**Visit note: jujube growers' co-operative**

The co-operative can't find enough pickers for its winter jujubes. It wants a robot that drives along the rows, picks fruit one by one and lays it in a crate. We would build about 20 a year, each to one grower's order.

**Rows**
- Paths are 800 mm wide, so the robot may be 720 mm at most. It turns round within a 1.5 m circle.
- It crosses hoses and ridges 100 mm high, and drives at 0.7 m/s or more.
- It uses their 4.00-8 wheels, with four bolts on a 100 mm circle.

**Picking**
- Fruit is 25 to 50 mm across and bruises easily. It hangs 0.6 to 1.7 m high, 0.6 to 0.9 m from the path's middle. One side per pass is enough.
- Their other tools weigh up to 5 kg and fit ISO 9409-1-50-4-M6.
- Their own picking units, up to 500 N, will take turns in the same place (four M8 on a 132 mm circle). That seat must go down to 800 mm and rise at least 350 mm under power, within 30 s.
- Crates are 480 x 325 x 300 mm and weigh up to 250 N.
- Lamps and markers need fixed 20-series T-slots (6 mm) up to 1.0 m high, which stand a 100 N push.

**Surroundings**
- 45 °C, dew and dripping water.
- Their chargers are 48 V. They want four hours per charge.
- People share the paths. It must stop from the robot and from a hand-held remote; nothing may drop, and one person must be able to push it away.
- 220 kg at most without fruit, for the tail lift.

**Money and shop**
- €24,000 each in parts and hours.
- We are a machining and sheet-metal shop with two fitters. No piece may need a tool above €3,000.

The designer's answer:

## What the rows load it with

The group estimate is 160 kg, but the pieces as drawn add up to 183 kg. I size the drives for 183 kg plus 25 kg of fruit. The hard cases are turning on the spot, a 5 kg tool held out sideways, and that same arm loading one side of whatever raises it.

| Question | Option | Result |
|---|---|---|
| Turning | Steered axle, 680 wheelbase, 35° lock | Pivot 680/tan 35° = 971 mm out; sweeps over 2.5 m |
| | **Skid steering** | Rear corner at √(554² + 320²) = 640 mm; 1.28 m circle |
| Raising the seat | One-stage column on the deck | 467 + 350 = 817 mm before any overlap; too high |
| | One scissor stage, 440 bars | 350 mm of rise needs bars at 84° |
| | **Two stages** | 411 mm between 11.5° and 41.8° |
| Picking arm | Ready-made 5 kg collaborative arm | Would take most of the €24,000 |
| | **Own arm round bought gear units** | Uses our lathes and mills |

A column sunk into the chassis would be low enough, but it would open the sealed deck and take the electrics' space.

## A sealed box between four driven wheels

The chassis is a welded tub, 336 mm wide, with its floor 132 mm above the ground. Four right-angle gearmotors sit inside, and the battery slides between the rear two. Each wheel has a 25 mm axle in two 6205 bearings, so the gearbox carries torque only.

Over the tub lies a frame of 30 mm square tube with a 2 mm aluminium sheet. A 15 mm aluminium plate under the lift is pocketed 11 mm deep, which saves 316 x 350 x 11 mm of metal, or 3.3 kg.

## Lifting from flat bars

Flat scissor bars give an actuator little leverage. I put the upper thrust rod in an ear 13 mm above the bar's line. At the lowest angle the actuators then have 144 mm of lever instead of 116. The table moves 862 mm per radian, so 500 N asks 500 x 862/144/2 = 1,500 N of each, besides the lift's own weight.

Two actuators side by side resist the arm's sideways moment. Their screws lock themselves. Pivots run in PTFE-lined bushes: 5,200 N/(12 x 12) = 36 MPa at the rear knee, where they bear 140 moving. Hands could be crushed between the bars, so a bellows must enclose them from table to deck; its room beside posts and leads has to be checked.

## Six joints in two sizes

The links are 425 and 395 mm. With the tool level and its tips 0.9 m out, wrist 1 stands 601 mm out. The links then rise √(820² − 601²) = 558 mm above the shoulder. Shoulder 1,276 + 558 + wrist 102 = 1,936 mm.

J1 to J3 share one joint, J4 to J6 a smaller one. Each has a strain wave unit whose crossed roller bearing carries the link, a frameless motor, a brake and two encoders.

| Axis | Needs | Has |
|---|---|---|
| Wheel | 0.8 x 510 N x 0.195 m x 340/422 = 64 N m | 1.27 x 70 x 0.82 = 73; peak 140 |
| Each actuator | 3,950 N with the loaded arm to its side, 5,450 at J2's peak (estimates) | 6,000 N rated |
| J1–J3 | J2: about 68 for the arm + 5 x 9.81 x 0.99 = 117 N m | Motor 1.7 x 101 x 0.7 = 120; reducer 140; brake 250 |
| J1–J3 tilting | 180 N m | Bearing 258 |
| J4–J6 | 5 x 9.81 x 0.17 + about 4 = 12 N m | Motor and reducer 14; brake 40 |
| J4–J6 tilting | 28 N m with the tool free | Bearing 74 |

## Fingers that give way

A lead-screw stepper moves three links by 6.5 mm. On a 19 mm lever that swings each finger 20°, and the tips open to about 70 mm. The fingers have two skins and cross ribs, so they wrap round the fruit.

## Making twenty a year

| Pieces | Material | Process and what it asks |
|---|---|---|
| Tub | S355, 3 mm | Laser, fold, weld |
| Lift frames | S235; bearers S355 | Saw; laser and fold the table; weld; pivots reamed afterwards |
| Scissor bars | S355, 10 mm | Laser; pivot holes in one set-up |
| Cabinet | 5052, 2 mm | Laser, fold |
| Joint housings, elbow | A356 | Sand cast round one core; seats milled |
| Arm base, collars, motor housings | 6061 | Turn; fits in one chucking where they must align |
| Rotor shafts | C45 | Turn; seal tracks hardened and ground |
| Caps, gripper body | PA12 | Powder printing; no tool |
| Fingers | TPU | Injected; every window runs straight across, so a two-plate mould will do |

Motors, reducers, brakes, actuators, wheels, battery, controllers and camera are bought.

## Current, stops and leads

A 48 V, 30 Ah battery feeds the drives through two contactors in series. The stop button and the remote open both through a safety relay. All brakes fall in, while the computer stays on. A button on the cabinet then frees the wheel brakes alone, so the robot can be pushed with its arm held. People share the paths, so it also needs safety laser scanners at both ends that open the same relay before it touches anyone, driving or turning. Whether they see past the wheels and the parked charging lead is still open.

Arm power and bus run as loose cores through the hollow shafts and take up the twist. Camera and gripper leads run outside, under two straps, with slack for the joints.

The tub has gaskets and drains. A filter fan cools the cabinet: about 100 W in 55 m³/h of air (17 W/K) gives 6 K. The lift's controller stands in the cabinet's open mouth, with 90 mm of it beyond the roof. Water will drip on it, so it is bought in a case sealed to IP65, cable entries included.

## Order of work

1. Weld and coat the frames; fit wheel units, battery and electrics; close the deck.
2. Fit the cabinet and lift base. Build the scissors from one side, with the rods standing in it, then add the table and posts.
3. Build each joint on the bench. Join the arm from its base outward, plugging leads before the caps go on.
4. Add camera, gripper, wheels and crate.

The battery comes out through a rear door, and a side hatch reaches the fuses. Two screws free a finger.

## Check against the visit note

| Target | Verdict |
|---|---|
| Width 720 mm | Met: 640 |
| 1.5 m turning circle | Met without the scanners: 1.28 m for the body, under 1.45 m over the parked charging lead. To be checked with them |
| 100 mm obstacles | Ground clearance met: 132. Climbing over them without springs to be tested |
| 0.7 m/s | Met: 255°/s x 0.195 m = 0.87 |
| Wheels, tool and seat bolt patterns | Met: 4 x M12 on 100 mm, 4 x M6 on 50 mm, 4 x M8 on 132 mm |
| Fruit positions | Top far corner met: 1,936 mm against 1,700. Low fruit to be tested for clearance |
| 25–50 mm fruit, no bruises | Opening met: about 70 mm. Bruising, and the reach to lay fruit on the crate's floor, to be tested |
| 5 kg tool | To be tested with the actuators. With its centre 40 mm beyond the flange, the wrist holds it by a thin margin, 12 of 14 N m. J2 isn't shown to: its 117 of 120 rests on an estimated arm weight. The arm must be weighed and both motors' ratings at 45 °C checked; if the margin stays this thin, J2 needs a stronger motor |
| Seat 800 mm, 350 mm rise, 30 s | Height and rise met: 712 mm, 411 mm. Time to be tested: 110/5 = 22 s if the actuators keep their speed under load |
| 500 N on the seat | To be tested with the actuators |
| 250 N crate | To be tested; the bulkhead stands near the crate's middle |
| T-slots to 1.0 m, 100 N push | Met: 1,211 mm; 76 N m puts under 1 kN on each foot screw |
| 45 °C, dew, drips | To be tested, with the lift's controller sealed to IP65. The closed tub's heat has to be worked out, and a sealing class set for actuators, camera and stepper |
| 48 V; four hours | Battery voltage met: 48 V; the growers must tell us whether their chargers suit LiFePO4. 1,440 Wh allows 360 W on average, to be tested |
| Stops, pushing by hand | To be tested. Brakes hold the arm and self-locking screws the lift; whether the gripper's 2 mm screw keeps its grip without current, or needs a brake, is open |
| People on the paths | Not met until the scanners' view and the bellows' room are worked out and both are fitted |
| 220 kg | 160 to 183 kg estimated; to be weighed |
| €24,000; tools under €3,000; 20 a year | Not costed, and the scanners are dear; parts, hours, patterns and mould must be priced before release. The own arm, sand castings, printed parts and simple finger mould serve them |

Weak spots:
- The actuators' 36 mm motors look small for 6,000 N at 5 mm/s. Their data sheet must settle this before ordering; if it can't, larger actuators must go in.
- The posts block picking on their side.
- The outside leads can catch on branches. They still need a guard, which isn't drawn.
- The gearmotors are reached only by lifting the deck.

Not yet in the model that follows:
- Scanners and bellows. Both hold up its release.
- The guard for the outside leads.

design.py (build123d, millimetres) builds the pieces and their assembly, and ends with product, the parts list, where each made piece names the folder of its shop programs. Its other words: bodies: what moves as one, the first standing still; joins: how the copies of a body hold; joints: a tree, each at 0 in the pose drawn; loops: pins that close a linkage; couples: gears, screws, belts and cables; rolls: how it runs on the floor; cables: drawn only; order: each copy with the way it comes from, and how far; show: about six seconds of the product at work; along: threaded on before the wire is fixed; carries: the load of its use; yearly: how many are made in a year; spec: the ratings, loads, sizes and flows of such a product; drives: what moves each axis; tools: tool points with their payload. Part 1 of 5:

FILE: design.py
"""Greenhouse jujube picker: skid-steered chassis, scissor lift, six-axis arm, three-finger soft gripper."""

from collections import defaultdict
from functools import cache
from math import atan2, cos, degrees, hypot, radians, sin, tan

from build123d import *


# ---------------------------------------------------------------- chassis and deck
DECK_L, DECK_W, DECK_TOP, DECK_T = 1100, 640, 452, 2
TUBE, TUBE_WALL, PLUG_T = 30, 2, 2
FRAME_Z = DECK_TOP - DECK_T - TUBE
TUB_L, TUB_W, TUB_Z, TUB_T = 940, 336, 132, 3
TUB_H, FLOOR_Z = FRAME_Z - TUB_Z, TUB_Z + TUB_T
EDGE_X, EDGE_Y = (DECK_L - TUBE) / 2, (DECK_W - TUBE) / 2
PLATE_L, PLATE_T = 520, 15
PLATE_X, PLATE_TOP = (DECK_L - PLATE_L) / 2, DECK_TOP + PLATE_T
SIDE_BOLTS_X, END_BOLTS_Y = (45, 290), (-EDGE_Y, -155, 155, EDGE_Y)
DECK_BOLTS = [(x, s * EDGE_Y) for x in SIDE_BOLTS_X for s in (-1, 1)] + [(EDGE_X, y) for y in END_BOLTS_Y]
BATTERY_L, BATTERY_W, BATTERY_H = 400, 140, 220
BATTERY_X = -TUB_L / 2  # it slides in through the rear wall
HOOP_X, HOOP_W, HOOP_T, HOOP_FOOT = (-420, -120), 30, 2, 24
BATTERY_WAY, RUNNER_L, RUNNER_H = BATTERY_W + 2, 392, 34  # a runner on each side leads it from the opening to its stop
RUNNER_X, RUNNER_Y, HOOP_SCREW_Y = sum(HOOP_X) / 2, BATTERY_WAY / 2 + 0.5, BATTERY_W / 2 + 19
STOP_X, STOP_W, STOP_H, STOP_SCREW = BATTERY_X + BATTERY_L + 0.5, 80, 40, (17, 25)
DOOR_W, DOOR_H = 200, 255
DOOR_SCREWS = [(s * 86, z) for s in (-1, 1) for z in (15, DOOR_H / 2, DOOR_H - 15)]
HATCH, HATCH_OPENING, HATCH_Z = (270, 220), (230, 180), 138  # in the far wall, for the fuses and the battery's plug
HATCH_SCREWS = [(x, z) for x in (-125, 0, 125) for z in (-100, 0, 100) if x or z]
FOAM_T, FOAM_SHUT = 3, 2  # every gasket, free and squeezed
DRAIN_D, DRAINS = 8, [(x, s * 125) for x in (-450, 450) for s in (-1, 1)]
CRUSH_SLEEVE, ACCESS_D = (6.4, 10, TUBE - TUBE_WALL), 9  # in the deck's tubes: bore, outside, length, and the way in for the hood's screws
ISOLATOR_AT, KEY_SWITCH_AT, INLET_AT = (0, 372), (-85, 342), (52, 348)  # y, z on the front wall
PANEL_THREAD, GLAND_AT = 22, (70, 160)
LOOP_TOP, LOOP_TIP, LOOP_SPREAD, LOOP_W, LOOP_T = 405, 236, 42, 16, 2
TAG_Z, TAG_W, TAG_H = 280, 24, 58
PLATE_POCKETS, POCKET_X, POCKET_DEPTH, POCKET_R = [(0, 250), (-228, 100)], (120, 436), 11, 12  # y and width, in the underside between the bearing lines
GROMMET_HOLE, GROMMET_AT = 32, [(-430, 0), (-200, -70)]
ARM_FEED, COMPUTER_FEED, WHEEL_BUS, STOP_LEAD, BRAKE_FEED = [(GROMMET_AT[0][0] + x, y) for x, y in ((2, -7), (2, 7), (10, 1), (-7, 2), (-7, -6))]  # where they pierce the rear grommet
PIERCED = [[(8, ARM_FEED), (5, COMPUTER_FEED), (4, WHEEL_BUS), (5, STOP_LEAD), (4, BRAKE_FEED)], [(5, GROMMET_AT[1])]]

# Bought electrical units: length, width, height, and x, y of their middle
DRIVER, DRIVER_AT = (150, 50, 110), [(60, -128), (60, -66)]
FUSE, FUSE_AT = (60, 30, 36), [(-20, 125)]
FUSE_BLOCK, FUSE_BLOCK_AT = (100, 64, 36), [(95, 118)]
CONTACTOR, CONTACTOR_AT = (60, 56, 72), [(60, 5), (330, -34)]
RELAY, RELAY_AT = (90, 45, 75), [(330, 35)]
PRECHARGE, PRECHARGE_AT = (36, 50, 30), [(407, -20)]
CONVERTER, CONVERTER_AT = (74, 60, 32), [(225, -110), (225, 110)]
CONTROLLER, CONTROLLER_AT = (170, 230, 90), [(-422, -175)]
COMPUTER, COMPUTER_AT = (170, 130, 70), [(-422, 100)]
RADIO, RADIO_AT = (110, 70, 28), [(-422, 230)]
LIFT_BOX, LIFT_BOX_AT = (150, 70, 78), [(-100, -174)]
EAR, EAR_T = 14, 2


def ear_holes(*units):
    return [(x + s * (size[0] + EAR) / 2, y) for size, spots in units for x, y in spots for s in (-1, 1)]


FLOOR_STUDS = ear_holes((DRIVER, DRIVER_AT), (FUSE, FUSE_AT), (FUSE_BLOCK, FUSE_BLOCK_AT), (CONTACTOR, CONTACTOR_AT), (CONVERTER, CONVERTER_AT), (RELAY, RELAY_AT), (PRECHARGE, PRECHARGE_AT))
HOOP_STUDS = [(x, s * HOOP_SCREW_Y) for x in HOOP_X for s in (-1, 1)]
FLOOR_STUDS += [(STOP_X + STOP_SCREW[0], s * STOP_SCREW[1]) for s in (-1, 1)] + HOOP_STUDS
UNIT_SCREWS = ear_holes((CONTROLLER, CONTROLLER_AT), (COMPUTER, COMPUTER_AT), (RADIO, RADIO_AT), (LIFT_BOX, LIFT_BOX_AT))

# Cable clips: the size of what each holds, and its place, with the cable along x and the screw toward +y
LOOM_D, ARM_LEAD_D, LIFT_LEAD_D, CLIP_W, CLIP_T = 13, 9, 5, 12, 1
CLIPS = {"Loom clip": LOOM_D, "Lead clip": ARM_LEAD_D, "Thin clip": LIFT_LEAD_D}
DECK_CLIPS = [("Loom clip", Pos(-248, -120) * Rot(0, 0, -90)), ("Lead clip", Pos(-268, -120) * Rot(0, 0, 90)), ("Thin clip", Pos(-2, -85) * Rot(0, 0, 90)), ("Thin clip", Pos(8, -85) * Rot(0, 0, -90))]
TABLE_CLIP = Pos(0, -135)


def clip_screw(piece):
    return Pos(0, CLIPS[piece] / 2 + 8)


CLIP_SCREWS = [tuple((at * clip_screw(piece)).position)[:2] for piece, at in DECK_CLIPS]

# ---------------------------------------------------------------- wheels; z runs outward from the tub's side
WHEELBASE, TYRE_D, TYRE_W, TYRE_Z, LUGS, LUG_H = 680, 390, 120, 82, 14, 14
AXLE_Z = TYRE_D / 2
RIM_D, RIM_SEAT, RIM_W, RIM_T, DISC_T = 229, 203, 96, 3, 4
WHEEL_PCD, HUB_D, HUB_BOSS, HUB_PILOT, HUB_Z, HUB_FACE, HUB_T = 100, 130, 45, 40, 68, 107, 12
AXLE_D, AXLE_TAIL, AXLE_COLLAR, AXLE_END = 25, 22, 32, -90
HUB_KEY, TAIL_KEY = (8, 7, 32, 90), (6, 6, 45, -48)  # DIN 6885: width, height, length, middle
WHEEL_BEARING, WHEEL_BEARINGS_Z, WHEEL_TIGHT, BEARING_SPACER = (25, 52, 15), (-2.5, 43), 0.01, (25.2, 31)  # 6205
CASE_FLANGE, CASE_T, CASE_D, CASE_L, CASE_PILOT, CASE_PCD = 110, 10, 70, 66, 64, 90
LOCKNUT_D, LOCKNUT_T, AXLE_SEAL_W = 38, 9, 7  # KMK 5, whose own set screw locks it on the thread
GEARBOX, GEARBOX_DROP, WHEEL_MOTOR = (110, 130, 76), 55, (76, 135)
SLEEVE_COLLAR, SET_SCREW_Z = (35, 12), -85
CAP_WASHER_D, CAP_WASHER_T = 34, 6

# ---------------------------------------------------------------- cabinet and crate
CAB_L, CAB_H, CAB_T = 435, 275, 2
CAB_X, CAB_TOP = (CAB_L - DECK_L) / 2, DECK_TOP + CAB_H
CAB_LIP, CAB_FLANGE, MITRE_BACK = 15, 26, 0.5
BACK_SEAL, BACK_SCREW_IN, BACK_DRIP = (4, 22), 16, 12  # the gasket and the screws from the hood's outside, and the panel's overhang below the deck's top
CAB_SCREWS = [(CAB_X + x, s * EDGE_Y) for x in (-175, 175) for s in (-1, 1)]
BACK_SCREWS = [(s * (DECK_W / 2 - BACK_SCREW_IN), z) for s in (-1, 1) for z in (25, 125, 225)] + [(y, CAB_H - BACK_SCREW_IN) for y in range(-260, 261, 130)]
BUTTONS = {"Stop button": (0, 215), "Reset button": (60, 215), "Release button": (-60, 215)}
VENT, VENT_T, VENT_NECK, VENT_OPENING, VENTS_AT = 150, 12, 14, 124, [(-170, 120), (170, 120)]
FAN, FAN_T, FAN_BORE, FAN_HUB, FAN_LEAD = 120, 25, 114, 42, 52  # behind the first vent, over the computer
GUARD_RINGS, GUARD_WIRE = (97, 78, 59), 2  # on the fan's open side
VENT_HOLES = [(x, y) for x in (-67, 67) for y in (-67, 67)]
VENT_SCREWS = [(x + a, y + b) for x, y in VENTS_AT for a, b in VENT_HOLES]
BULKHEAD_X, BULKHEAD_W, BULKHEAD_H = -317, 584, CAB_H - CAB_T
BULKHEAD_SLOTS = [(92, 230, 245, 27), (-30, 50, 90, 60)]  # y, z, length, height
BULKHEAD_SCREWS = [(BULKHEAD_X + 16, y) for y in (-240, 30, 240)]
ROOF_SCREWS = [(BULKHEAD_X + 16, y) for y in (-266, 266)]
RETAINER_H, RETAINER_FOOT = 72, 24
END_RETAINER, SIDE_RETAINER = (195, 117), (390, 270)  # length, screw spacing
CRATE_L, CRATE_W, CRATE_H, CRATE_WALL, CRATE_RIB = 480, 325, 300, 2.5, 9
CRATE_BANDS = (0, 100, 182, 266, 297)
RETAINERS = {
    "End retainer": [Pos(0, s * (DECK_W / 2 - RETAINER_FOOT - 2)) * Rot(0, 0, 90 * s) for s in (-1, 1)],
    "Side retainer": [Pos(s * (CAB_L / 2 - RETAINER_FOOT - 2), 0) * Rot(0, 0, 90 - 90 * s) for s in (-1, 1)],
}
RETAINER_SCREWS = [at * Pos(RETAINER_FOOT - 10, s * size[1] / 2) for size, spots in zip((END_RETAINER, SIDE_RETAINER), RETAINERS.values()) for at in spots for s in (-1, 1)]

# ---------------------------------------------------------------- upright frame
POST_T, POST_W, END_POST_W, POST_L, POST_Y = 20, 60, 80, 732, 232
POSTS_X, END_POST_X, END_POST_HOLES = (252, 384), 488, (105, 200, 645)
POST_PLATE, POST_PLATE_X = (292, 84, 12), 356
POST_SCREWS = [(x + s * (POST_W - POST_T) / 2, POST_Y + POST_T / 2) for x in POSTS_X for s in (-1, 1)] + [(END_POST_X, POST_Y + y) for y in (POST_T / 2, END_POST_W - POST_T / 2)]
POST_PLATE_Y = POST_Y + END_POST_W / 2
POST_FOOT_SCREWS = [(x, POST_Y + 56) for x in (232, 340, 448)]

# ---------------------------------------------------------------- scissor lift
LIFT_X, LIFT_L, LIFT_W = 280, 520, 430
RAIL_H, RAIL_W, RAIL_T = 45, 35, 3
RAIL_ROOM = 1  # between each end of a rail and the table's folded lip
RAIL_L = LIFT_L - 2 * RAIL_ROOM
RAIL_Y = LIFT_W / 2 - RAIL_W
FOOT_W, FOOT_T, FEET_X, FOOT_SCREW_Y = 25, 10, (100, 460), 135
END_BAR = 20
PIVOT_X, PIVOT_Z = 45, PLATE_TOP + FOOT_T + RAIL_H / 2
RAIL_SLOT = (362, 520, 14)  # the actuators' upper end switches trip with the rollers at 373, and 5 short of the slots' ends
BAR_L, BAR_W, BAR_T, INNER_Y = 440, 22, 10, 148
BAR_ANGLE, BAR_LOW = 25.7, 11.5
SPAN, RISE = BAR_L * cos(radians(BAR_ANGLE)), BAR_L * sin(radians(BAR_ANGLE))
# A rear knee carries up to 5,200 N, or 36 MPa on its bush, which bears 140 MPa moving and 250 at rest.
BUSH, BUSH_FLANGE = (12, 14, 12), (20, 1)
BUSH_PLAY = 0.2  # between each inner bar and the flanges of its bushes, for the lengths of the tie rods
BUSH_Y = INNER_Y + BAR_T + BUSH_PLAY
OUTER_Y = BUSH_Y + BUSH_FLANGE[1]
JOURNAL_L, SLEEVE_D, BOSS_D = BUSH_PLAY + BUSH[2] + 0.3, 20, 22
PIN_HEAD, PIN_TIGHT = (16, 2), 0.03  # of the short sleeves, which are pressed through the inner bars
SHIM, RAIL_PLAY = (12, 18, 1), 2.5  # shims of 0 to 2 at the fixed pivots, and the rollers' end play, take up the width of the welded frames
ROD_D, THRUST_D, THRUST_SPIGOT, ROD_THREAD = 12, 20, 14, 19
EAR_AT, EAR_D, EAR_BLEND = (114, 13), 30, 25  # the actuators' rod on the drive bars, along and above them
ROLLER_D, ROLLER_W, ROLLER_EDGE = RAIL_H - 2 * RAIL_T - 0.7, 12, 2  # its chamfers clear the root radius of the channel
ACTUATOR_Y, ACTUATOR_TUBE, ACTUATOR_GEARS, ACTUATOR_MOTOR = 126, (38, 42, 310), (18, 62), (36, 41, 160)
ACTUATOR_ROD, ACTUATOR_STROKE, EYE_D, EYE_W = 20, 110, 32, 20  # from end switch to end switch, the stroke takes the bars from 11.5 to 41.8 degrees
EYE_SPACER_D, EYE_SPACER_Y, THRUST_TUBE = 24, ACTUATOR_Y + EYE_W / 2 + 1, (21, 25, 2 * ACTUATOR_Y - EYE_W - 1)
BEARER_W, BEARER_T, TABLE_T, TABLE_LIP = 40, 12, 3, 18
TABLE_TOP = PIVOT_Z + 2 * RISE + RAIL_H / 2 + BEARER_T + TABLE_T
GUIDE_X, GUIDE_L, GUIDE_H, GUIDE_FOOT, GUIDE_Y, GUIDE_SCREW = 462, 80, 28, 50, POST_Y - 1, (40, 25)


def actuator_span(angle):
    """Length of an actuator from eye to eye, and its slope, with the bars at this angle."""
    c, s = cos(radians(angle)), sin(radians(angle))
    along, above = EAR_AT
    back, up = (BAR_L - along) * c + above * s, (BAR_L + along) * s + above * c
    return hypot(back, up), degrees(atan2(up, back))


ACTUATOR_L, ACTUATOR_SLOPE = actuator_span(BAR_ANGLE)
ACTUATOR_HOME = actuator_span(BAR_LOW)[0]


# ---------------------------------------------------------------- arm
class Large:
    """J1 to J3. z runs from the housing's mouth toward its cap, and the side port points along x. Inside."""

    name, d, wall, bore, tail = "Large", 116, 4, 110, 111
    port_at, port_l, neck, collar, blend, seam, top, cap_round = 60, 70, 104, 104, 5, 118, 138, 8
    spigot, spigot_l, dish, seal_seat, screw, count, port_screw_l = 94, 11, 80, 94, 4, 8, 12
    # Hat-type strain wave unit of size 25. Its crossed roller bearing carries the output flange, and bears a tilting moment of 258 N m against the arm's 180 at most.
    spline_z, spline_d, spline_w, cup_d, bearing_w, bearing_split, hat_w = 13, 85, 10, 62, 21, 92, 3
    outer_pcd, outer_count, outer_screw_l, inner_pcd, inner_count, inner_screw_l, dowel_pcd = 102, 12, 40, 77, 16, 35, 72
    rotor_seal, nose_seal = (29, 38, 4), (25, 32, 4)  # they close the gear's grease room toward the motor and toward the hollow shaft
    web_w, ring_w, can, can_screw = 6, 10, 92, 3
    ball, ball_tight, shaft_bore, magnet_bore, flat = (30, 42, 7), 0.012, 22, 34, 0.8
    stator_d, stator_bore, stator_l = 80, 48, 28
    brake_d, brake_l, brake_hub, encoder_d, hollow_d, hollow_tight = 66, 16, 36, 34, 20, 0.04
    board_d, post_l, lug_r, lug_d, lead_r, lead_d, port_notch, lead_notch = 103, 25, 48, 10, 37, 5, (39, 24), (39, 16)  # notches: from radius, width
    sockets = {  # piece, radius and angle of its pins, and its turn
        "shaft": ("Power plug", 30.5, 222, 153), "port": ("Power plug", 30.5, 116, 153), "wrist": ("Wrist feed plug", 28, 346, 14), "motor": ("Phase plug", 29, 318, 158),
        "brake": ("Brake plug", 42.5, 259, 90), "sensor": ("Sensor plug", 42.5, 283, -90), "shaft bus": ("Arm bus plug", 42, 208, 90), "port bus": ("Arm bus plug", 42, 327, 90),
    }


class Small:
    """J4 and J5, laid out like the large joint. Inside."""

    name, d, wall, bore, tail = "Small", 78, 4, 70, 73
    port_at, port_l, neck, collar, blend, seam, top, cap_round = 44, 57, 72, 78, 3, 84, 116, 6
    spigot, spigot_l, dish, seal_seat, screw, count, port_screw_l = 68, 10, 58, 60, 3, 6, 10
    # The same unit in size 14, which bears 74 N m against 28
    spline_z, spline_d, spline_w, cup_d, bearing_w, bearing_split, hat_w = 12, 50, 6, 36, 15, 56, 2.5
    outer_pcd, outer_count, outer_screw_l, inner_pcd, inner_count, inner_screw_l, dowel_pcd = 64, 8, 30, 44, 8, 30, 44
    rotor_seal, nose_seal = (16, 24, 3), (15, 21, 3)
    web_w, ring_w, can, can_screw = 4, 9, 53, 2.5
    ball, ball_tight, shaft_bore, magnet_bore, flat = (17, 26, 5), 0.012, 13, 19, 0.5
    stator_d, stator_bore, stator_l = 42, 26, 17
    brake_d, brake_l, brake_hub, encoder_d, hollow_d, hollow_tight = 33, 13, 19, 29, 12, 0.03
    board_d, post_l, lug_r, lug_d, lead_r, lead_d, port_notch, lead_notch = 68, 20, 32, 8, 18.5, 3.2, (24, 12), (27, 8)
    sockets = {
        "shaft": ("Wrist power plug", 20, 100, -90), "port": ("Wrist power plug", 20, 320, -90), "motor": ("Wrist phase plug", 20, 200, -90), "brake": ("Brake plug", 26, 218, 90),
        "sensor": ("Sensor plug", 17, 250, -90), "shaft bus": ("Wrist bus plug", 26, 90, 90), "port bus": ("Wrist bus plug", 26, 326, 90),
    }


class Tool(Small):
    """J6: the small joint in a housing with its port further back, under a flat cap."""

    port_at, seam, top, cap_round = 72, 112, 126, 4


GAP, BOARD_T, CAP_WALL, LIP_L, LUG_L, SEAL_W, DISH_Z, PILOT_L = 1, 1.6, 2.5, 2, 14, 4, -3, 2.5
ENCODER_L, ENCODER_GAP = 2, 1.3  # a ring stands off the board by its reader's 0.9 and 0.4 of air
MOTOR_HUB, HUB_PLAY, HUB_SCREW, SET_SCREW_BELOW = (3, 6.5), 0.6, 2.5, 2.2  # the motor ring's hub: wall and length, and how far it can slide either way
CLAMP_HUB, CLAMP_SLIT, CLAMP_OFF, CLAMP_SEAT = (5, 7), 1, 2.2, 3.5  # the output ring's hub: wall and length, its slits, and its screw from the bore and from the slit
DIAPHRAGM, GAUGE_T, GAUGE_PLUG_L = (0.5, 1.2), 0.8, 6  # the hat's diaphragm lies between these heights in its rim, and the torque sensor on its back
GASKET_PROUD = 0.5  # under each cap

for j in (Large, Small):  # each joint's stack, from its mouth inward
    j.nose_seal_z = j.spline_z - j.nose_seal[2]
    j.nose_room_z = j.nose_seal_z - 1.5
    j.bearing_z = j.spline_z + j.spline_w
    j.hat_z = j.bearing_z + j.bearing_w
    j.sensor_z = j.hat_z + DIAPHRAGM[1]
    j.web_z = j.hat_z + j.hat_w
    j.ring_z = j.web_z + j.web_w
    j.front_ball_z = j.web_z - 2
    j.rotor_seal_z = j.front_ball_z - 2 - j.rotor_seal[2]
    j.stator_z = j.front_ball_z + j.ball[2] + 1
    j.rear_ball_z = j.stator_z + j.stator_l + 0.5
    j.plate_z = j.rear_ball_z + 2.5
    j.brake_z = j.rear_ball_z + j.ball[2] + 1.5
    j.board_z = j.brake_z + j.post_l
    j.encoder_z = j.board_z - ENCODER_GAP - ENCODER_L
    j.board_top = j.board_z + BOARD_T
    j.output_encoder_z = j.board_top + ENCODER_GAP
    j.can_pcd, j.shaft_end, j.hollow_bore, j.board_hole = (j.can + j.stator_d) / 2, j.rotor_seal[0], j.hollow_d - 2, j.hollow_d + 1
    j.port_screw_z = -GAP - j.spigot_l / 2

LUG_ANGLE, POST_ANGLE, BRAKE_ANGLE, SPLINE_DOWEL, MOTOR_LEAD, LEAD_NOTCH = 60, 30, 90, 202.5, 180, 240
TAIL_BUSH_L, SPOT_FACE = 10, 8
DOWEL_D, DOWEL_L, DOWEL_PROUD, KEYWAY_W = 3, 8, 1.2, 3.1  # a pin in each spigot and a keyway in its seat give each axis its zero
PLUGS = {  # a board's socket with its plug in it: width, from and to along y with its pins at 0, height
    "Power plug": (15.6, -2, 30, 8.5), "Phase plug": (15.6, -2, 22, 5.5), "Wrist feed plug": (13, -2, 21, 5.2), "Wrist power plug": (9.8, -3.4, 2.5, 17), "Wrist phase plug": (12.8, -3.4, 2.5, 17),
    "Brake plug": (5.8, -4.5, 0, 5.8), "Sensor plug": (8.3, 0, 4.5, 7.3), "Arm bus plug": (15.8, -4.5, 0, 5.8), "Wrist bus plug": (12, -4.5, 0, 5.8),
}
PLUG_TRAVEL = {"Power plug": 9, "Phase plug": 7, "Wrist feed plug": 7}  # those that lie flat slide off along y, over bare board
THICK_PINS = {"Power plug": (2, 7.2, 2.7), "Phase plug": (3, 3.5, 1.9), "Wrist feed plug": (2, 5, 1.9)}  # count, pitch, hole
ARM_D1, UPPER_ARM, FOREARM = 152, 425, 395
HEADING, UPPER_ARM_TILT, FOREARM_TILT, WRIST_TILT, WRIST_TURN = 21.4, 54, 187, 91, -3
BASE_H, BASE_FOOT, BASE_FOOT_T, BASE_PCD, BASE_PLUG_Z = ARM_D1 - Large.port_at - GAP, 149, 12, 132, 42
BASE_GROOVES, BASE_GROOVE_W, BASE_THICKENS = (60, 72), 2, (60, 68)
BASE_BOLT = BASE_PCD / 2 * cos(radians(45))
DOWEL_SEAT, DOWEL_SLOT_L = 6.03, 8  # in the table, a hole places the base by one dowel, and a slot clocks it by the other
JOINT_BUTTON, JOINT_BUTTON_ANGLES, JOINT_BUTTON_ROWS = (12, 0.75, 16), (68, 90, 112), (28, 50)  # thread, pitch, length; J1 to J3 below, J4 to J6 above
ELBOW_D, ELBOW_PORT_AT, ELBOW_PORT_L, ELBOW_L, ELBOW_ROUND = 108, 63, 75, 112, 40
UPPER_TUBE, FORE_TUBE, UPPER_COLLAR_L, FORE_COLLAR_L, LAP, GLUE_GAP = (90, 3), (80, 2.5), 20, 8, 25, 0.15  # lap
LAP_SCREWS, LAP_SCREW_AT = 8, 6  # round each end of the upper arm's tube
LAP_PINS, LAP_PIN_AT, LAP_PIN_L = (135, 225), 16, 6  # flush pins set the collars in line before the epoxy cures
UPPER_TUBE_L = UPPER_ARM - 2 * (Large.port_l + UPPER_COLLAR_L)
FORE_TUBE_L = FOREARM - ELBOW_PORT_L - Small.port_l - 2 * FORE_COLLAR_L
STRAP_W, STRAP_T, UPPER_STRAP, FORE_STRAP = 12, 1.5, 174, 302

# ---------------------------------------------------------------- gripper; z runs out from the tool flange, x toward the camera
FLANGE_L, ISO_PCD, ISO_RECESS, ISO_DOWEL = 27, 50, 31.5, 6  # ISO 9409-1-50-4-M6
BRACKET_T, CAMERA_AT, CAMERA, CAMERA_SCREWS = 3, 78, (25, 90, 25), 45
ADAPTER_D, ADAPTER_NOSE, STEPPER_Z = 74, 62, 24
MOTOR_PLATE_T, MOTOR_PLATE_PCD = 3, 52
ADAPTER_TOP = STEPPER_Z - MOTOR_PLATE_T
LIMITER = (6.4, 8.4, 7)  # steel sleeves that take the preload of the screws
STEPPER, STEPPER_L, NEMA_HOLES, NEMA_PILOT, NEMA_FLANGE = 42, 44, 31, 22, 11  # NEMA 17
PALM_Z, PALM_T, PALM_D, PALM_SEAT, BUTTRESS_W = STEPPER_Z + STEPPER_L, 8, 54, 4, 16
LEAD_SCREW, LEAD_SCREW_L, NUT_D, NUT_TRAVEL = 6, 26, 10, 6.5
SPIDER_Z, SPIDER_T = PALM_Z + PALM_T + 1, 9
LINK_R, LINK_L, LINK_T, KNUCKLE_R, KNUCKLE_W, PIN = 14, 21, 6, 33, 20, 3
PRINT_PLAY, FORK = 0.3, LINK_T + 1  # on holes, and the gap for a link
PIN_HOLE = PIN + PRINT_PLAY
PIN_COLLAR, PIN_PLAY, E_CLIP, PIN_TAIL = (5, 1), 0.2, (2.3, 6, 0.6), 2  # the pivot pins have a head, and a groove for a DIN 6799 clip
LINK_Z = SPIDER_Z + SPIDER_T / 2
KNUCKLE_Z = LINK_Z + LINK_L
FINGER_Z, FINGER_L, FINGER_T, FINGER_ROOT, FINGER_TIP, FINGER_FOOT = KNUCKLE_Z + 8, 82, 12, (13, 41), (4, 7), 9
FINGER_SKIN, FINGER_RIB, FINGER_RIBS, FINGER_PINS = 3, 2.8, 6, (19, 35)
GRIP_RIDGE, GRIP_RIDGES = 0.7, (10, 15, 20, 25, 30, 35)  # their height, and how far from the tip

PITCH = {2.5: 0.45, 3: 0.5, 4: 0.7, 5: 0.8, 6: 1, 8: 1.25, 12: 1.75}
CLEAR = {2.5: 2.9, 3: 3.4, 4: 4.5, 5: 5.5, 6: 6.6, 8: 9, 12: 13}
HEAD = {2.5: 4.5, 3: 5.5, 4: 7, 5: 8.5, 6: 10, 8: 13}
KEY = {2.5: 2, 3: 2.5, 4: 3, 5: 4, 6: 5, 8: 6}
SLIP, LEAD_IN, CLINCH_HOLE = 0.05, 0.5, 5.4
EDGE_BREAK = 0.3  # on the open cut edges of pieces too large to tumble
ADD, CUT = Mode.ADD, Mode.SUBTRACT
ALONG_X, ALONG_Y, FLIP = Rot(0, 90, 0), Rot(-90, 0, 0), Rot(180, 0, 0)


# ================================================================ features that many pieces share
def rod(d, z0, z1, mode=ADD):
    with Locations((0, 0, (z0 + z1) / 2)):
        Cylinder(d / 2, abs(z1 - z0), mode=mode)


def block(x0, x1, y0, y1, z0, z1, mode=ADD):
    with Locations(((x0 + x1) / 2, (y0 + y1) / 2, (z0 + z1) / 2)):
        Box(abs(x1 - x0), abs(y1 - y0), abs(z1 - z0), mode=mode)


def outline(corners, plane=Plane.XY):
    """A sketch through corners (u, v); a third number chamfers that corner, or rounds it if negative."""
    points = []
    for k, corner in enumerate(corners):
        here = Vector(corner[:2])
        if len(corner) > 2 and corner[2] > 0:
            points += [here + (Vector(corners[n % len(corners)][:2]) - here).normalized() * corner[2] for n in (k - 1, k + 1)]
        else:
            points.append(here)
    if sum(a.cross(b).Z for a, b in zip(points, points[1:] + points[:1])) < 0:
        points.reverse()
    with BuildSketch(plane) as sketch:
        Polygon(*points, align=None)
        for u, v, size in (c for c in corners if len(c) > 2 and c[2] < 0):
            fillet(sketch.vertices().sort_by_distance((u, v, 0))[0], -size)
    return sketch.sketch


def turned(*corners, mode=ADD):
    """Revolves a profile of (radius, z) corners about Z."""
    revolve(outline(corners, Plane.XZ), Axis.Z, mode=mode)


def tapped(size, face, depth):
    """A blind thread from z = face, with its core hole three pitches deeper; a negative depth goes down."""
    rod(size, face, face + depth, CUT)
    rod(size - PITCH[size], face, face + depth + 3 * PITCH[size] * (1 if depth > 0 else -1), CUT)


def countersunk(size, face, depth, sunk=0):
    """A clearance hole down from z = face for an ISO 10642 head."""
    mouth, r = 1.12 * size + sunk, CLEAR[size] / 2
    with BuildPart(mode=Mode.PRIVATE) as hole:
        turned((0, face - depth), (r, face - depth), (r, face - mouth + r), (mouth + 1, face + 1), (0, face + 1))
    add(hole.part, mode=CUT)


def holes(d, spots, z0, z1):
    with Locations(*spots):
        rod(d, z0, z1, CUT)


def circle_of(pcd, count, start=0):
    return [Rot(0, 0, start + k * 360 / count) * Pos(pcd / 2, 0) for k in range(count)]


def spokes(count, z):
    """Frames whose z points outward, half a step off the x axis."""
    return [Rot(0, 0, (k + 0.5) * 360 / count) * Pos(0, 0, z) * ALONG_X for k in range(count)]


def bent(path, t, plane):
    """The section of a sheet whose outside follows the square path, with the metal on its left; inside radius t."""
    points = [Vector(p) for p in path]
    lefts = [Vector(0, 0, 1).cross((b - a).normalized()) for a, b in zip(points, points[1:])]
    turns = [a.cross(b).Z > 0 for a, b in zip(lefts, lefts[1:])]
    shifts = [lefts[0], *(a + b for a, b in zip(lefts, lefts[1:])), lefts[-1]]
    right = [(p.X, p.Y, r) for p, r in zip(points, [0, *(-2 * t if k else -t for k in turns), 0])]
    left = [((p + s * t).X, (p + s * t).Y, r) for p, s, r in zip(points, shifts, [0, *(-t if k else -2 * t for k in turns), 0])]
    return outline(right + left[::-1], plane)


def hexagon(across, z0, z1, mode=ADD):
    with BuildSketch(Plane.XY.offset(z0)) as sketch:
        RegularPolygon(across / 2, 6, major_radius=False)
    extrude(sketch.sketch, z1 - z0, mode=mode)


def flatted(d, flat, z0, z1):
    """Cuts a bore with a flat toward +x."""
    with BuildSketch(Plane.XY.offset(z0)) as sketch:
        Circle(d / 2)
        with Locations((d - flat, 0)):
            Rectangle(d, d, mode=CUT)
    extrude(sketch.sketch, z1 - z0, mode=CUT)


# ================================================================ standard parts
@cache
def make_cap_screw(d, length):
    with BuildPart() as screw:
        turned((0, -length), (d / 2, -length, d / 10), (d / 2, 0), (HEAD[d] / 2, 0), (HEAD[d] / 2, d, d / 10), (0, d))
        hexagon(KEY[d], 0.45 * d, d, CUT)
    return screw.part


@cache
def make_button_screw(d, length):
    head, high = (1.75 if d > 5 else 1.9) * d / 2, 0.55 * d
    with BuildPart() as screw:
        turned((0, -length), (d / 2, -length, d / 10), (d / 2, 0), (head, 0), (head, 0.15 * high), (0.8 * head, 0.6 * high), (0.45 * head, high), (0, high))
        hexagon(0.62 * d, 0.3 * high, high, CUT)
    return screw.part


@cache
def make_sunk_screw(d, length):
    with BuildPart() as screw:
        turned((0, -length), (d / 2, -length, d / 10), (d / 2, -0.62 * d), (1.12 * d, 0), (0, 0))
        hexagon(0.64 * d, -0.44 * d, 0, CUT)
    return screw.part


@cache
def make_flange_bolt(d, length):
    """DIN 6921."""
    flange, across, high = {8: (17, 13, 8), 12: (26, 16, 12)}[d]
    with BuildPart() as bolt:
        turned((0, -length), (d / 2, -length, d / 10), (d / 2, 0), (flange / 2, 0), (flange / 2, 0.15 * high), (across / 2 - 1, 0.3 * high), (0, 0.3 * high))
        hexagon(across, 0.15 * high, high)
    return bolt.part


@cache
def make_lock_nut(d):
    across, high, top = {4: (7, 3.2, 5), 6: (10, 5.2, 7), 8: (13, 6.8, 9.2)}[d]
    with BuildPart() as nut:
        hexagon(across, 0, high)
        rod(0.9 * across, high, top)
        rod(d, 0, top, CUT)
    return nut.part


@cache
def make_clinch_nut():
    with BuildPart() as nut:
        turned((2, -0.9), (2.7, -0.9), (2.7, 0), (3.95, 0), (3.95, 2), (2, 2))
    return nut.part


@cache
def make_stud(d, length):
    with BuildPart() as stud:
        turned((0, 0), (d / 2, 0), (d / 2, length, d / 10), (0, length))
    return stud.part


@cache
def make_dowel(d, length):
    with BuildPart() as pin:
        turned((0, 0), (d / 2, 0, d / 10), (d / 2, length, d / 10), (0, length))
    return pin.part


@cache
def make_ring(bore, outside, width):
    """Seals, plain bushes, sleeves and magnet rings."""
    with BuildPart() as ring:
        rod(outside, 0, width)
        rod(bore, 0, width, CUT)
    return ring.part


@cache
def make_inner_ring(bore, outside, width):
    r = (bore + 0.32 * (outside - bore)) / 2
    with BuildPart() as ring:
        turned((bore / 2, 0, 0.3), (r, 0), (r, width), (bore / 2, width, 0.3))
    return ring.part


@cache
def make_outer_ring(bore, outside, width):
    r = (bore + 0.32 * (outside - bore) + 0.5) / 2
    with BuildPart() as ring:
        turned((r, 0), (outside / 2, 0, 0.3), (outside / 2, width, 0.3), (r, width))
    return ring.part


@cache
def make_set_screw(d, length):
    with BuildPart() as screw:
        turned((0, -length), (d / 2, -length, d / 10), (d / 2, 0), (0, 0))
        hexagon(d / 2, -0.39 * length, 0, CUT)
    return screw.part


@cache
def make_thin_nut(d, across, high):
    with BuildPart() as nut:
        hexagon(across, 0, high)
        rod(d, 0, high, CUT)
    return nut.part


@cache
def make_gland():
    with BuildPart() as gland:
        turned((3.2, -8), (6, -8), (6, 5.5), (8.4, 5.5), (8.4, 17), (6, 22), (3.2, 22))
        hexagon(15, 0, 3.5)
        rod(6.4, 0, 3.5, CUT)
    return gland.part


@cache
def make_key(width, height, length):
    with BuildPart() as key:
        with BuildSketch():
            SlotOverall(length, width)
        extrude(amount=height)
    return key.part


@cache
def make_insert(length):
    with BuildPart() as insert:
        rod(4, -length, 0)
        rod(3, -length, 0, CUT)
    return insert.part


# ================================================================ chassis and deck
SIDE_WALLS = [Plane((x, s * TUB_W / 2, AXLE_Z), (1, 0, 0), (0, s, 0)).location for x in (-WHEELBASE / 2, WHEELBASE / 2) for s in (-1, 1)]
HATCH_AT = Pos(0, TUB_W / 2, TUB_Z + HATCH_Z) * ALONG_Y


@cache
def make_tub():
    half = TUB_W / 2
    with BuildPart() as tub:
        extrude(bent([(-half, TUB_H), (-half, 0), (half, 0), (half, TUB_H)], TUB_T, Plane.YZ), TUB_L / 2 - TUB_T, both=True)
        with Locations(*[Pos(0, 0, -TUB_Z) * wall for wall in SIDE_WALLS]):
            rod(CASE_PILOT + 0.4, -TUB_T, 0, CUT)
            holes(CLEAR[8], circle_of(CASE_PCD, 4, 45), -TUB_T, 0)
        holes(4, FLOOR_STUDS, 0, TUB_T)
        holes(DRAIN_D, DRAINS, 0, TUB_T)
        with BuildSketch(Plane(Pos(0, 0, -TUB_Z) * HATCH_AT)):
            RectangleRounded(*HATCH_OPENING, 20)
            with Locations(*HATCH_SCREWS):
                Circle(CLINCH_HOLE / 2)
        extrude(amount=-TUB_T, mode=CUT)
    return tub.part


def end_wall():
    """Seen from outside, with the middle of its lower edge at the origin."""
    half = TUB_W / 2
    extrude(outline([(-half, 0, -2 * TUB_T), (half, 0, -2 * TUB_T), (half, TUB_H), (-half, TUB_H)]), TUB_T)


@cache
def make_front_wall():
    with BuildPart() as wall:
        end_wall()
        holes(PANEL_THREAD + 0.3, [(y, z - TUB_Z) for y, z in (ISOLATOR_AT, KEY_SWITCH_AT, INLET_AT)], 0, TUB_T)
        holes(12.3, [(GLAND_AT[0], GLAND_AT[1] - TUB_Z)], 0, TUB_T)
        holes(CLINCH_HOLE, [(s * LOOP_SPREAD, LOOP_TOP - TUB_Z) for s in (-1, 1)], 0, TUB_T)
    return wall.part


@cache
def make_rear_wall():
    half, top = BATTERY_WAY / 2, TUB_T + BATTERY_H + 1  # battery opening, with its sill level with the floor
    with BuildPart() as wall:
        end_wall()
        extrude(outline([(-half, TUB_T, -3), (half, TUB_T, -3), (half, top, -3), (-half, top, -3)]), TUB_T, mode=CUT)
        holes(CLINCH_HOLE, DOOR_SCREWS, 0, TUB_T)
    return wall.part


def door_blank(t):
    with BuildSketch() as sketch:
        with Locations((0, DOOR_H / 2)):
            RectangleRounded(DOOR_W, DOOR_H, 8)
    extrude(sketch.sketch, t)
    holes(CLEAR[4], DOOR_SCREWS, 0, t)


@cache
def make_battery_door():
    with BuildPart() as door:
        door_blank(TUB_T)
    return door.part


@cache
def make_door_gasket():  # a full pad, which also presses the battery to its stop
    with BuildPart() as gasket:
        door_blank(FOAM_T)
    return gasket.part


@cache
def make_service_hatch():
    with BuildPart() as hatch:
        with BuildSketch():
            RectangleRounded(*HATCH, 8)
        extrude(amount=TUB_T)
        holes(CLEAR[4], HATCH_SCREWS, 0, TUB_T)
    return hatch.part


@cache
def make_hatch_gasket():
    with BuildPart() as gasket:
        with BuildSketch():
            RectangleRounded(*HATCH, 8)
            RectangleRounded(*HATCH_OPENING, 20, mode=CUT)
        extrude(amount=FOAM_T)
        holes(CLEAR[4], HATCH_SCREWS, 0, FOAM_T)
    return gasket.part


@cache
def make_battery_runner():
    """A strip on edge along x, with its face on y = 0 and two feet toward +y."""
    t, screw = HOOP_T, HOOP_SCREW_Y - RUNNER_Y
    with BuildPart() as runner:
        block(-RUNNER_L / 2, RUNNER_L / 2, 0, t, 3 * t, RUNNER_H)
        for x in HOOP_X:
            extrude(bent([(0, RUNNER_H), (0, 0), (screw + 10, 0)], t, Plane.YZ.offset(x - RUNNER_X)), HOOP_W / 2, both=True)
        holes(CLEAR[4], [(x - RUNNER_X, screw) for x in HOOP_X], 0, t)
    return runner.part


@cache
def make_battery_hoop():  # it stands on the feet of the runners
    side, top = RUNNER_Y + 2 * HOOP_T + 0.5, BATTERY_H + 1.5
    path = [(side + HOOP_FOOT, HOOP_T), (side, HOOP_T), (side, top), (-side, top), (-side, HOOP_T), (-side - HOOP_FOOT, HOOP_T)]
    with BuildPart() as hoop:
        extrude(bent(path, HOOP_T, Plane.YZ), HOOP_W / 2, both=True)
        holes(CLEAR[4], [(0, -HOOP_SCREW_Y), (0, HOOP_SCREW_Y)], 0, HOOP_T)
    return hoop.part


def angle_bracket(length, high, foot, t, screw_x, screw_y):
    """An upright at x = 0 whose foot points along +x."""
    extrude(bent([(0, high), (0, 0), (foot, 0)], t, Plane.XZ), length / 2, both=True)
    holes(CLEAR[4], [(screw_x, -screw_y), (screw_x, screw_y)], 0, t)


@cache
def make_battery_stop():
    with BuildPart() as stop:
        angle_bracket(STOP_W, STOP_H, HOOP_FOOT + 2, HOOP_T, *STOP_SCREW)
    return stop.part


def square_tube(length, side=TUBE, wall=TUBE_WALL):
    with BuildSketch(Plane.YZ) as section:
        RectangleRounded(side, side, 1.5 * wall)
        RectangleRounded(side - 2 * wall, side - 2 * wall, 0.5 * wall, mode=CUT)
    extrude(section.sketch, length / 2, both=True)


SLEEVE_HOLE = CRUSH_SLEEVE[1] + 0.2


def bolted_through(spots):
    """A sleeve drops through the top wall and stands on the bottom one, so that the bolt can't crush the tube."""
    holes(CLEAR[6], spots, -TUBE / 2, 0)
    holes(SLEEVE_HOLE, spots, 0, TUBE / 2)


@cache
def make_side_tube():
    with BuildPart() as tube:
        square_tube(DECK_L - 2 * TUBE)
        bolted_through([(x, 0) for x in SIDE_BOLTS_X])
        hood_screws = [(x, 0) for x, y in CAB_SCREWS if y > 0]
        holes(CLEAR[4], hood_screws, 0, TUBE / 2)
        holes(ACCESS_D, hood_screws, -TUBE / 2, 0)
    return tube.part


@cache
def make_end_tube():
    with BuildPart() as tube:
        square_tube(DECK_W - 2 * PLUG_T)
        bolted_through([(y, 0) for y in END_BOLTS_Y])
    return tube.part


def vented_tube(length):
    square_tube(length)
    rod(4, 0, TUBE / 2, CUT)  # vent for welding


@cache
def make_rear_tube():
    with BuildPart() as tube:
        vented_tube(DECK_W - 2 * PLUG_T)
    return tube.part


@cache
def make_inner_tube():
    with BuildPart() as tube:
        vented_tube(DECK_L - 2 * TUBE)
    return tube.part


@cache
def make_cross_tube():
    with BuildPart() as tube:
        vented_tube(TUB_W - 2 * TUBE)
    return tube.part


@cache
def make_tube_plug():
    with BuildPart() as plug:
        with BuildSketch():
            RectangleRounded(TUBE, TUBE, 3)
        extrude(amount=PLUG_T)
        with BuildSketch():
            RectangleRounded(TUBE - 2 * TUBE_WALL, TUBE - 2 * TUBE_WALL, 1)
        extrude(amount=-7)
    return plug.part


@cache
def make_deck_sheet():
    with BuildPart() as sheet:
        with BuildSketch():
            RectangleRounded(DECK_L, DECK_W, 2)
        extrude(amount=DECK_T)
        holes(CLEAR[6], DECK_BOLTS, 0, DECK_T)
        holes(CLEAR[4], CAB_SCREWS, 0, DECK_T)
        holes(CLINCH_HOLE, UNIT_SCREWS + BULKHEAD_SCREWS + CLIP_SCREWS, 0, DECK_T)
        holes(GROMMET_HOLE, GROMMET_AT, 0, DECK_T)
    return sheet.part


LIFT_SCREWS = [(x, s * FOOT_SCREW_Y) for x in FEET_X for s in (-1, 1)]


@cache
def make_deck_plate():
    with BuildPart() as plate:
        with BuildSketch():
            RectangleRounded(PLATE_L, DECK_W, 3)
        extrude(amount=PLATE_T)
        with Locations((-PLATE_X, 0)):
            with Locations(*DECK_BOLTS):
                countersunk(6, PLATE_T, PLATE_T)
            holes(8, LIFT_SCREWS, 0, PLATE_T)
            holes(6, POST_FOOT_SCREWS, 0, PLATE_T)
        with BuildSketch():
            for y, width in PLATE_POCKETS:
                with Locations((sum(POCKET_X) / 2 - PLATE_X, y)):
                    RectangleRounded(POCKET_X[1] - POCKET_X[0], width, POCKET_R)
        extrude(amount=POCKET_DEPTH, mode=CUT)
    return plate.part


@cache
def make_grommet(k):
    """Its membrane closes round each cable that pierces it."""
    r = GROMMET_HOLE / 2
    with BuildPart() as grommet:
        turned((0, 0), (r - 2, 0), (r - 2, -2), (r + 2, -2), (r + 2, 0), (r, 0), (r, DECK_T), (r + 3, DECK_T), (r + 3, DECK_T + 2), (r - 2, DECK_T + 2), (r - 2, DECK_T), (0, DECK_T))
        for d, at in PIERCED[k]:
            holes(d, [Vector(at) - Vector(GROMMET_AT[k])], 0, DECK_T)
    return grommet.part


@cache
def make_edge_trim(length, height):
    """Lines a slot of the bulkhead."""
    with BuildPart() as trim:
        with BuildSketch(Plane.XY.offset(-1), Plane.XY.offset(CAB_T)):
            RectangleRounded(length + 4, height + 4, 6)
        extrude(amount=1)
        with BuildSketch():
            RectangleRounded(length, height, 4)
        extrude(amount=CAB_T)
        with BuildSketch():
            RectangleRounded(length - 3, height - 3, 2.5)
        extrude(amount=CAB_T + 1, both=True, mode=CUT)
    return trim.part

@cache
def make_clip(piece):
    r, screw = CLIPS[piece] / 2, clip_screw(piece)
    with BuildPart() as clip:
        block(-CLIP_W / 2, CLIP_W / 2, 0, screw.position.Y + 5, 0, 2 * CLIP_T)
        with Locations(Pos(0, 0, r + CLIP_T + 0.3) * ALONG_X):
            rod(2 * (r + CLIP_T), -CLIP_W / 2, CLIP_W / 2)
            rod(2 * r, -CLIP_W / 2, CLIP_W / 2, CUT)
        holes(CLEAR[4], [screw], 0, 2 * CLIP_T)
    return clip.part


# ---------------------------------------------------------------- bought electrical units
@cache
def make_battery():
    with BuildPart() as battery:
        block(0, BATTERY_L, -BATTERY_W / 2, BATTERY_W / 2, 0, BATTERY_H)
        fillet(battery.edges().filter_by(Axis.X), 6)
        block(0, 20, -45, 45, 150, 180, CUT)  # grip
        block(BATTERY_L, BATTERY_L + 14, -24, 24, 160, 180)  # socket
    return battery.part


@cache
def make_unit(length, width, height, fins=0):
    """A cased unit with a screw ear at each end, and cooling fins on its top."""
    with BuildPart() as unit:
        block(-length / 2, length / 2, -width / 2, width / 2, 0, height)
        fillet(unit.edges().filter_by(Axis.Z), 3)
        block(-length / 2 - EAR, length / 2 + EAR, -10, 10, 0, EAR_T)
        holes(CLEAR[4], [(s * (length + EAR) / 2, 0) for s in (-1, 1)], 0, EAR_T)
        if fins:
            with GridLocations(0, width / (fins + 1), 1, fins):
                block(-length / 4, length / 4, -2, 2, height - 6, height, CUT)
    return unit.part


def panel_body(depth):
    """What passes a 22 mm panel hole."""
    rod(PANEL_THREAD, -depth, 0)


@cache
def make_isolator():
    with BuildPart() as switch:
        panel_body(40)
        rod(40, 0, 6)
        rod(26, 6, 18)
        block(-6, 6, -20, 20, 12, 30)
    return switch.part


@cache
def make_key_switch():
    with BuildPart() as switch:
        panel_body(35)
        with BuildSketch():
            RectangleRounded(32, 28, 3)
        extrude(amount=8)
    return switch.part


@cache
def make_key_tag():
    with BuildPart() as tag:
        with BuildSketch():
            with Locations((0, -TAG_H / 2)):
                RectangleRounded(TAG_W, TAG_H, 4)
            with Locations((0, -6)):
                Circle(2, mode=CUT)
        extrude(amount=3)
    return tag.part


@cache
def make_inlet():
    """Parking socket, with the plug of the charging lead in it."""
    with BuildPart() as inlet:
        turned((0, -25), (11, -25), (11, 0), (14, 0), (14, 5), (10, 5), (10, 30), (11, 30), (11, 42), (8, 46), (5, 85), (0, 85))
    return inlet.part


@cache
def make_stop_button():
    with BuildPart() as button:
        turned((0, -40), (11, -40), (11, 0), (15, 0), (15, 10), (9, 10), (9, 18), (20, 18), (20, 30, -8), (0, 30))
    return button.part


@cache
def make_push_button():
    with BuildPart() as button:
        turned((0, -40), (11, -40), (11, 0), (15, 0), (15, 10, 1), (11, 10), (11, 8), (0, 8))
    return button.part


@cache
def make_filter_vent():  # its louvres shed water outward; y is up, and the mat behind them isn't drawn
    inside, deep = VENT_OPENING / 2 - 1, VENT_NECK
    with BuildPart() as vent:
        with BuildSketch():
            RectangleRounded(VENT, VENT, 5)
        extrude(amount=VENT_T)
        with BuildSketch():
            RectangleRounded(2 * inside, 2 * inside, 8)
        extrude(amount=-deep)
        block(5 - inside, inside - 5, 5 - inside, inside - 5, -deep, 0, CUT)
        for y in range(-44, 47, 15):
            extrude(outline([(y, 0), (y + 10, 0), (y + 10 - VENT_T, VENT_T), (y - VENT_T, VENT_T)], Plane.YZ), inside - 6, both=True, mode=CUT)
        holes(CLEAR[4], VENT_HOLES, 0, VENT_T)
    return vent.part


@cache
def make_filter_fan():  # the same vent with a fan on its neck, which blows into the cabinet; its blades aren't drawn
    with BuildPart() as fan:
        add(make_filter_vent())
        with BuildSketch(Plane.XY.offset(-VENT_NECK)):
            RectangleRounded(FAN, FAN, 7)
            Circle(FAN_BORE / 2, mode=CUT)
            Circle(FAN_HUB / 2)
            for turn in (45, 135):
                Rectangle(FAN, 5, rotation=turn)
        extrude(amount=-FAN_T)
        with BuildSketch(Plane.XY.offset(-VENT_NECK - FAN_T)):
            for d in GUARD_RINGS:
                Circle((d + GUARD_WIRE) / 2)
                Circle((d - GUARD_WIRE) / 2, mode=CUT)
        extrude(amount=GUARD_WIRE)
    return fan.part


@cache
def make_tow_loop():
    drop = LOOP_TOP - LOOP_TIP
    with BuildPart() as loop:
        with BuildSketch():
            for s in (-1, 1):
                SlotCenterPoint((s * (LOOP_SPREAD + 3) / 2, -drop / 2), (s * LOOP_SPREAD, 0), LOOP_W)
        extrude(amount=LOOP_T)
        holes(CLEAR[4], [(-LOOP_SPREAD, 0), (LOOP_SPREAD, 0)], 0, LOOP_T)
    return loop.part


# ================================================================ wheels
@cache
def make_tyre():
    r, half, seat, bead = TYRE_D / 2, TYRE_W / 2, RIM_SEAT / 2, RIM_W / 2 - RIM_T
    crown = r - LUG_H
    side = [(seat, bead), (RIM_D / 2 + 1, bead), (RIM_D / 2 + 12, half - 3, -25), (crown, half - 3, -27)]
    cavity = [(seat - 1, bead - 8), (RIM_D / 2 + 3, bead - 8), (RIM_D / 2 + 14, half - 9), (crown - 22, half - 9), (crown - 7, half - 26)]
    both = lambda points: points + [(p[0], -p[1], *p[2:]) for p in points[::-1]]
    with BuildPart() as tread:
        rod(TYRE_D, -half, half)
        extrude(outline(both([(-r - 1, half - 28), (13 - r, half), (22 - crown, half)]), Plane.XZ), 40, both=True, mode=Mode.INTERSECT)
    lugs = []
    for s in (-1, 1):
        shape = [(-30, -8), (-16, -8), (16, 32), (28, half + 1), (6, half + 1), (0, 35)]
        with BuildPart() as lug:
            extrude(outline([(y, s * z) for y, z in shape], Plane.YZ.offset(crown - 28)), 46)
            add(tread.part, rotation=(0, 0, 180), mode=Mode.INTERSECT)
        lugs.append(lug.part)
    with BuildPart() as tyre:
        turned(*both(side))
        for k, lug in enumerate(lugs):
            with PolarLocations(0, LUGS, 12 + k * 180 / LUGS):
                add(lug)
        turned(*both(cavity), mode=CUT)
    return tyre.part


@cache
def make_rim():
    r, seat, half, t, disc = RIM_D / 2, RIM_SEAT / 2, RIM_W / 2, RIM_T, HUB_FACE - TYRE_Z
    lip = [(r, half), (r, half - t), (seat, half - t), (seat, half - 16), (seat - 10, half - 24)]
    inside = [(seat - 10 - t, half - 23), (seat - t, half - 15), (seat - t, half, -2)]
    with BuildPart() as rim:
        turned(*lip, *[(p[0], -p[1], *p[2:]) for p in (inside + lip)[::-1]], *inside)
        turned((HUB_PILOT / 2 + 0.2, disc), (69, disc), (80, disc + 7), (seat - 12, disc - 7), (seat - 12, disc - 1), (80, disc + 7 + DISC_T), (68, disc + DISC_T), (HUB_PILOT / 2 + 0.2, disc + DISC_T))
        holes(CLEAR[12], circle_of(WHEEL_PCD, 4, 45), disc, disc + DISC_T)
    return rim.part


def keyway(d, key, z0, z1):
    block(0, d / 2 + key[1] / 2 - 0.2, -key[0] / 2, key[0] / 2, z0, z1, CUT)


@cache
def make_hub():
    back, nose, c = HUB_FACE - HUB_T, HUB_FACE + DISC_T, LEAD_IN
    with BuildPart() as hub:
        turned((AXLE_D / 2, HUB_Z, c), (HUB_BOSS / 2, HUB_Z, 1), (HUB_BOSS / 2, back, -3), (HUB_D / 2, back, 1), (HUB_D / 2, HUB_FACE, 1), (HUB_PILOT / 2, HUB_FACE), (HUB_PILOT / 2, nose, c), (AXLE_D / 2, nose, c))
        holes(12, circle_of(WHEEL_PCD, 4, 45), back, HUB_FACE)
        keyway(AXLE_D, HUB_KEY, HUB_Z, nose)
    return hub.part


AXLE_THREAD = (WHEEL_BEARINGS_Z[0] - LOCKNUT_T - 1.5, WHEEL_BEARINGS_Z[0] - 2)  # M25 x 1.5
KEY_SEATS = [(HUB_KEY, AXLE_D / 2 - 4), (TAIL_KEY, AXLE_TAIL / 2 - 3.5)]


@cache
def make_axle():
    r, tail, collar, nose = AXLE_D / 2, (AXLE_TAIL - 0.03) / 2, WHEEL_BEARINGS_Z[1] + WHEEL_BEARING[2], HUB_FACE + DISC_T - 0.5
    seat = (AXLE_D + WHEEL_TIGHT) / 2
    with BuildPart() as axle:
        turned((0, AXLE_END), (tail, AXLE_END, 1), (tail, AXLE_THREAD[0]), (seat, AXLE_THREAD[0], 1), (seat, collar), (AXLE_COLLAR / 2, collar), (AXLE_COLLAR / 2, HUB_Z, 1), (r - 0.015, HUB_Z), (r - 0.015, nose, 1), (0, nose))
        turned((r - 1.1, AXLE_THREAD[1]), (r + 1, AXLE_THREAD[1]), (r + 1, AXLE_THREAD[1] + 2.5), (r - 1.1, AXLE_THREAD[1] + 2.5), mode=CUT)
        tapped(8, nose, -18)
        for key, floor in KEY_SEATS:
            with Locations(Pos(floor, 0, key[3]) * ALONG_X):
                add(make_key(*key[:3]), mode=CUT)
    return axle.part


@cache
def make_bearing_case():
    (inner, outer), seat, c = WHEEL_BEARINGS_Z, (WHEEL_BEARING[1] - WHEEL_TIGHT) / 2, LEAD_IN
    with BuildPart() as case:
        turned((seat, inner, c), (CASE_PILOT / 2, inner, c), (CASE_PILOT / 2, 0), (CASE_FLANGE / 2, 0, c), (CASE_FLANGE / 2, CASE_T, 1), (CASE_D / 2, CASE_T, -1), (CASE_D / 2, CASE_L, 1), (seat, CASE_L, c),
               (seat, outer), (seat - 3, outer), (seat - 3, inner + WHEEL_BEARING[2]), (seat, inner + WHEEL_BEARING[2]))
        holes(CLEAR[8], circle_of(CASE_PCD, 4, 45), 0, CASE_T)
    return case.part


@cache
def make_bearing_spacer():  # between the inner rings, so that the nut doesn't load the balls
    (bore, outside), low, high = BEARING_SPACER, WHEEL_BEARINGS_Z[0] + WHEEL_BEARING[2], WHEEL_BEARINGS_Z[1]
    with BuildPart() as spacer:
        turned((bore / 2, low, LEAD_IN), (outside / 2, low, 0.3), (outside / 2, high, 0.3), (bore / 2, high, LEAD_IN))
    return spacer.part


@cache
def make_axle_cap():
    with BuildPart() as cap:
        turned((0, 0), (CAP_WASHER_D / 2, 0, LEAD_IN), (CAP_WASHER_D / 2, CAP_WASHER_T, 1), (0, CAP_WASHER_T))
        countersunk(8, CAP_WASHER_T, CAP_WASHER_T)
    return cap.part


@cache
def make_axle_nut():
    with BuildPart() as nut:
        turned((AXLE_D / 2, 0), (LOCKNUT_D / 2, 0), (LOCKNUT_D / 2, LOCKNUT_T - 2), (16, LOCKNUT_T), (AXLE_D / 2, LOCKNUT_T))
        with PolarLocations(LOCKNUT_D / 2, 4):
            block(-2, 1, -2.5, 2.5, 0, LOCKNUT_T, CUT)
        with BuildSketch(Plane(spokes(4, LOCKNUT_T / 2)[0]).offset(LOCKNUT_D / 2)):  # the socket of its set screw
            RegularPolygon(1.25, 6, major_radius=False)
        extrude(amount=-2.5, mode=CUT)
    return nut.part


SLEEVE_FRONT = AXLE_THREAD[0] - 1
SET_SCREW = Pos(0, 0, SET_SCREW_Z) * ALONG_Y


@cache
def make_gearmotor():  # y is up
    (wide, high, deep), (motor, motor_l) = GEARBOX, WHEEL_MOTOR
    front, top = -TUB_T, high - GEARBOX_DROP
    with BuildPart() as case:
        block(-wide / 2, wide / 2, -GEARBOX_DROP, top, front - deep, front)
        fillet(case.edges().filter_by(Axis.Z), 12)
        with Locations(Pos(0, top, front - deep / 2) * ALONG_Y):
            Box(motor, motor, 12, align=(Align.CENTER, Align.CENTER, Align.MIN))
            rod(motor - 4, 12, motor_l - 35)
            rod(motor - 10, motor_l - 35, motor_l)
        rod(SLEEVE_COLLAR[0] + 0.2, front - deep, front, CUT)
        rod(LOCKNUT_D + 6, SLEEVE_FRONT, front, CUT)
        holes(8, circle_of(CASE_PCD, 4, 45), front - 16, front)
    return case.part


@cache
def make_gearmotor_sleeve():
    back = -TUB_T - GEARBOX[2] - SLEEVE_COLLAR[1]
    with BuildPart() as sleeve:
        rod(SLEEVE_COLLAR[0], back, SLEEVE_FRONT)
        with Locations(SET_SCREW):
            rod(6, 0, SLEEVE_COLLAR[0] / 2, CUT)
        rod(AXLE_TAIL, back, SLEEVE_FRONT, CUT)
        keyway(AXLE_TAIL, TAIL_KEY, back, SLEEVE_FRONT)
    return sleeve.part


# ================================================================ cabinet, crate and upright frame
def hood_lips(s, lip):
    """The return lips of the front (s = 1) or the back: up both sides and along the roof, mitred where they meet."""
    half, end, t = DECK_W / 2, CAB_L / 2, CAB_T
    short = 2 * t + MITRE_BACK
    with BuildPart() as lips:
        for side in (-1, 1):
            path = [(s * (end - 10), side * half), (s * end, side * half), (s * end, side * (half - lip))]
            extrude(bent(path[:: -s * side], t, Plane.XY.offset(3 * t)), CAB_H - 3 * t - short)
        path = [(s * end, CAB_H - lip), (s * end, CAB_H), (s * (end - 10), CAB_H)]
        extrude(bent(path[::s], t, Plane.XZ), half - short, both=True)
        for side in (-1, 1):
            mitre = [(2 * t, 2 * t), (short, 2 * t), (lip + MITRE_BACK, lip), (lip, lip + MITRE_BACK), (2 * t, short)]
            extrude(outline([(side * (half - a), CAB_H - b) for a, b in mitre], Plane.YZ.offset(s * end)), -s * t, mode=CUT)
    return lips.part
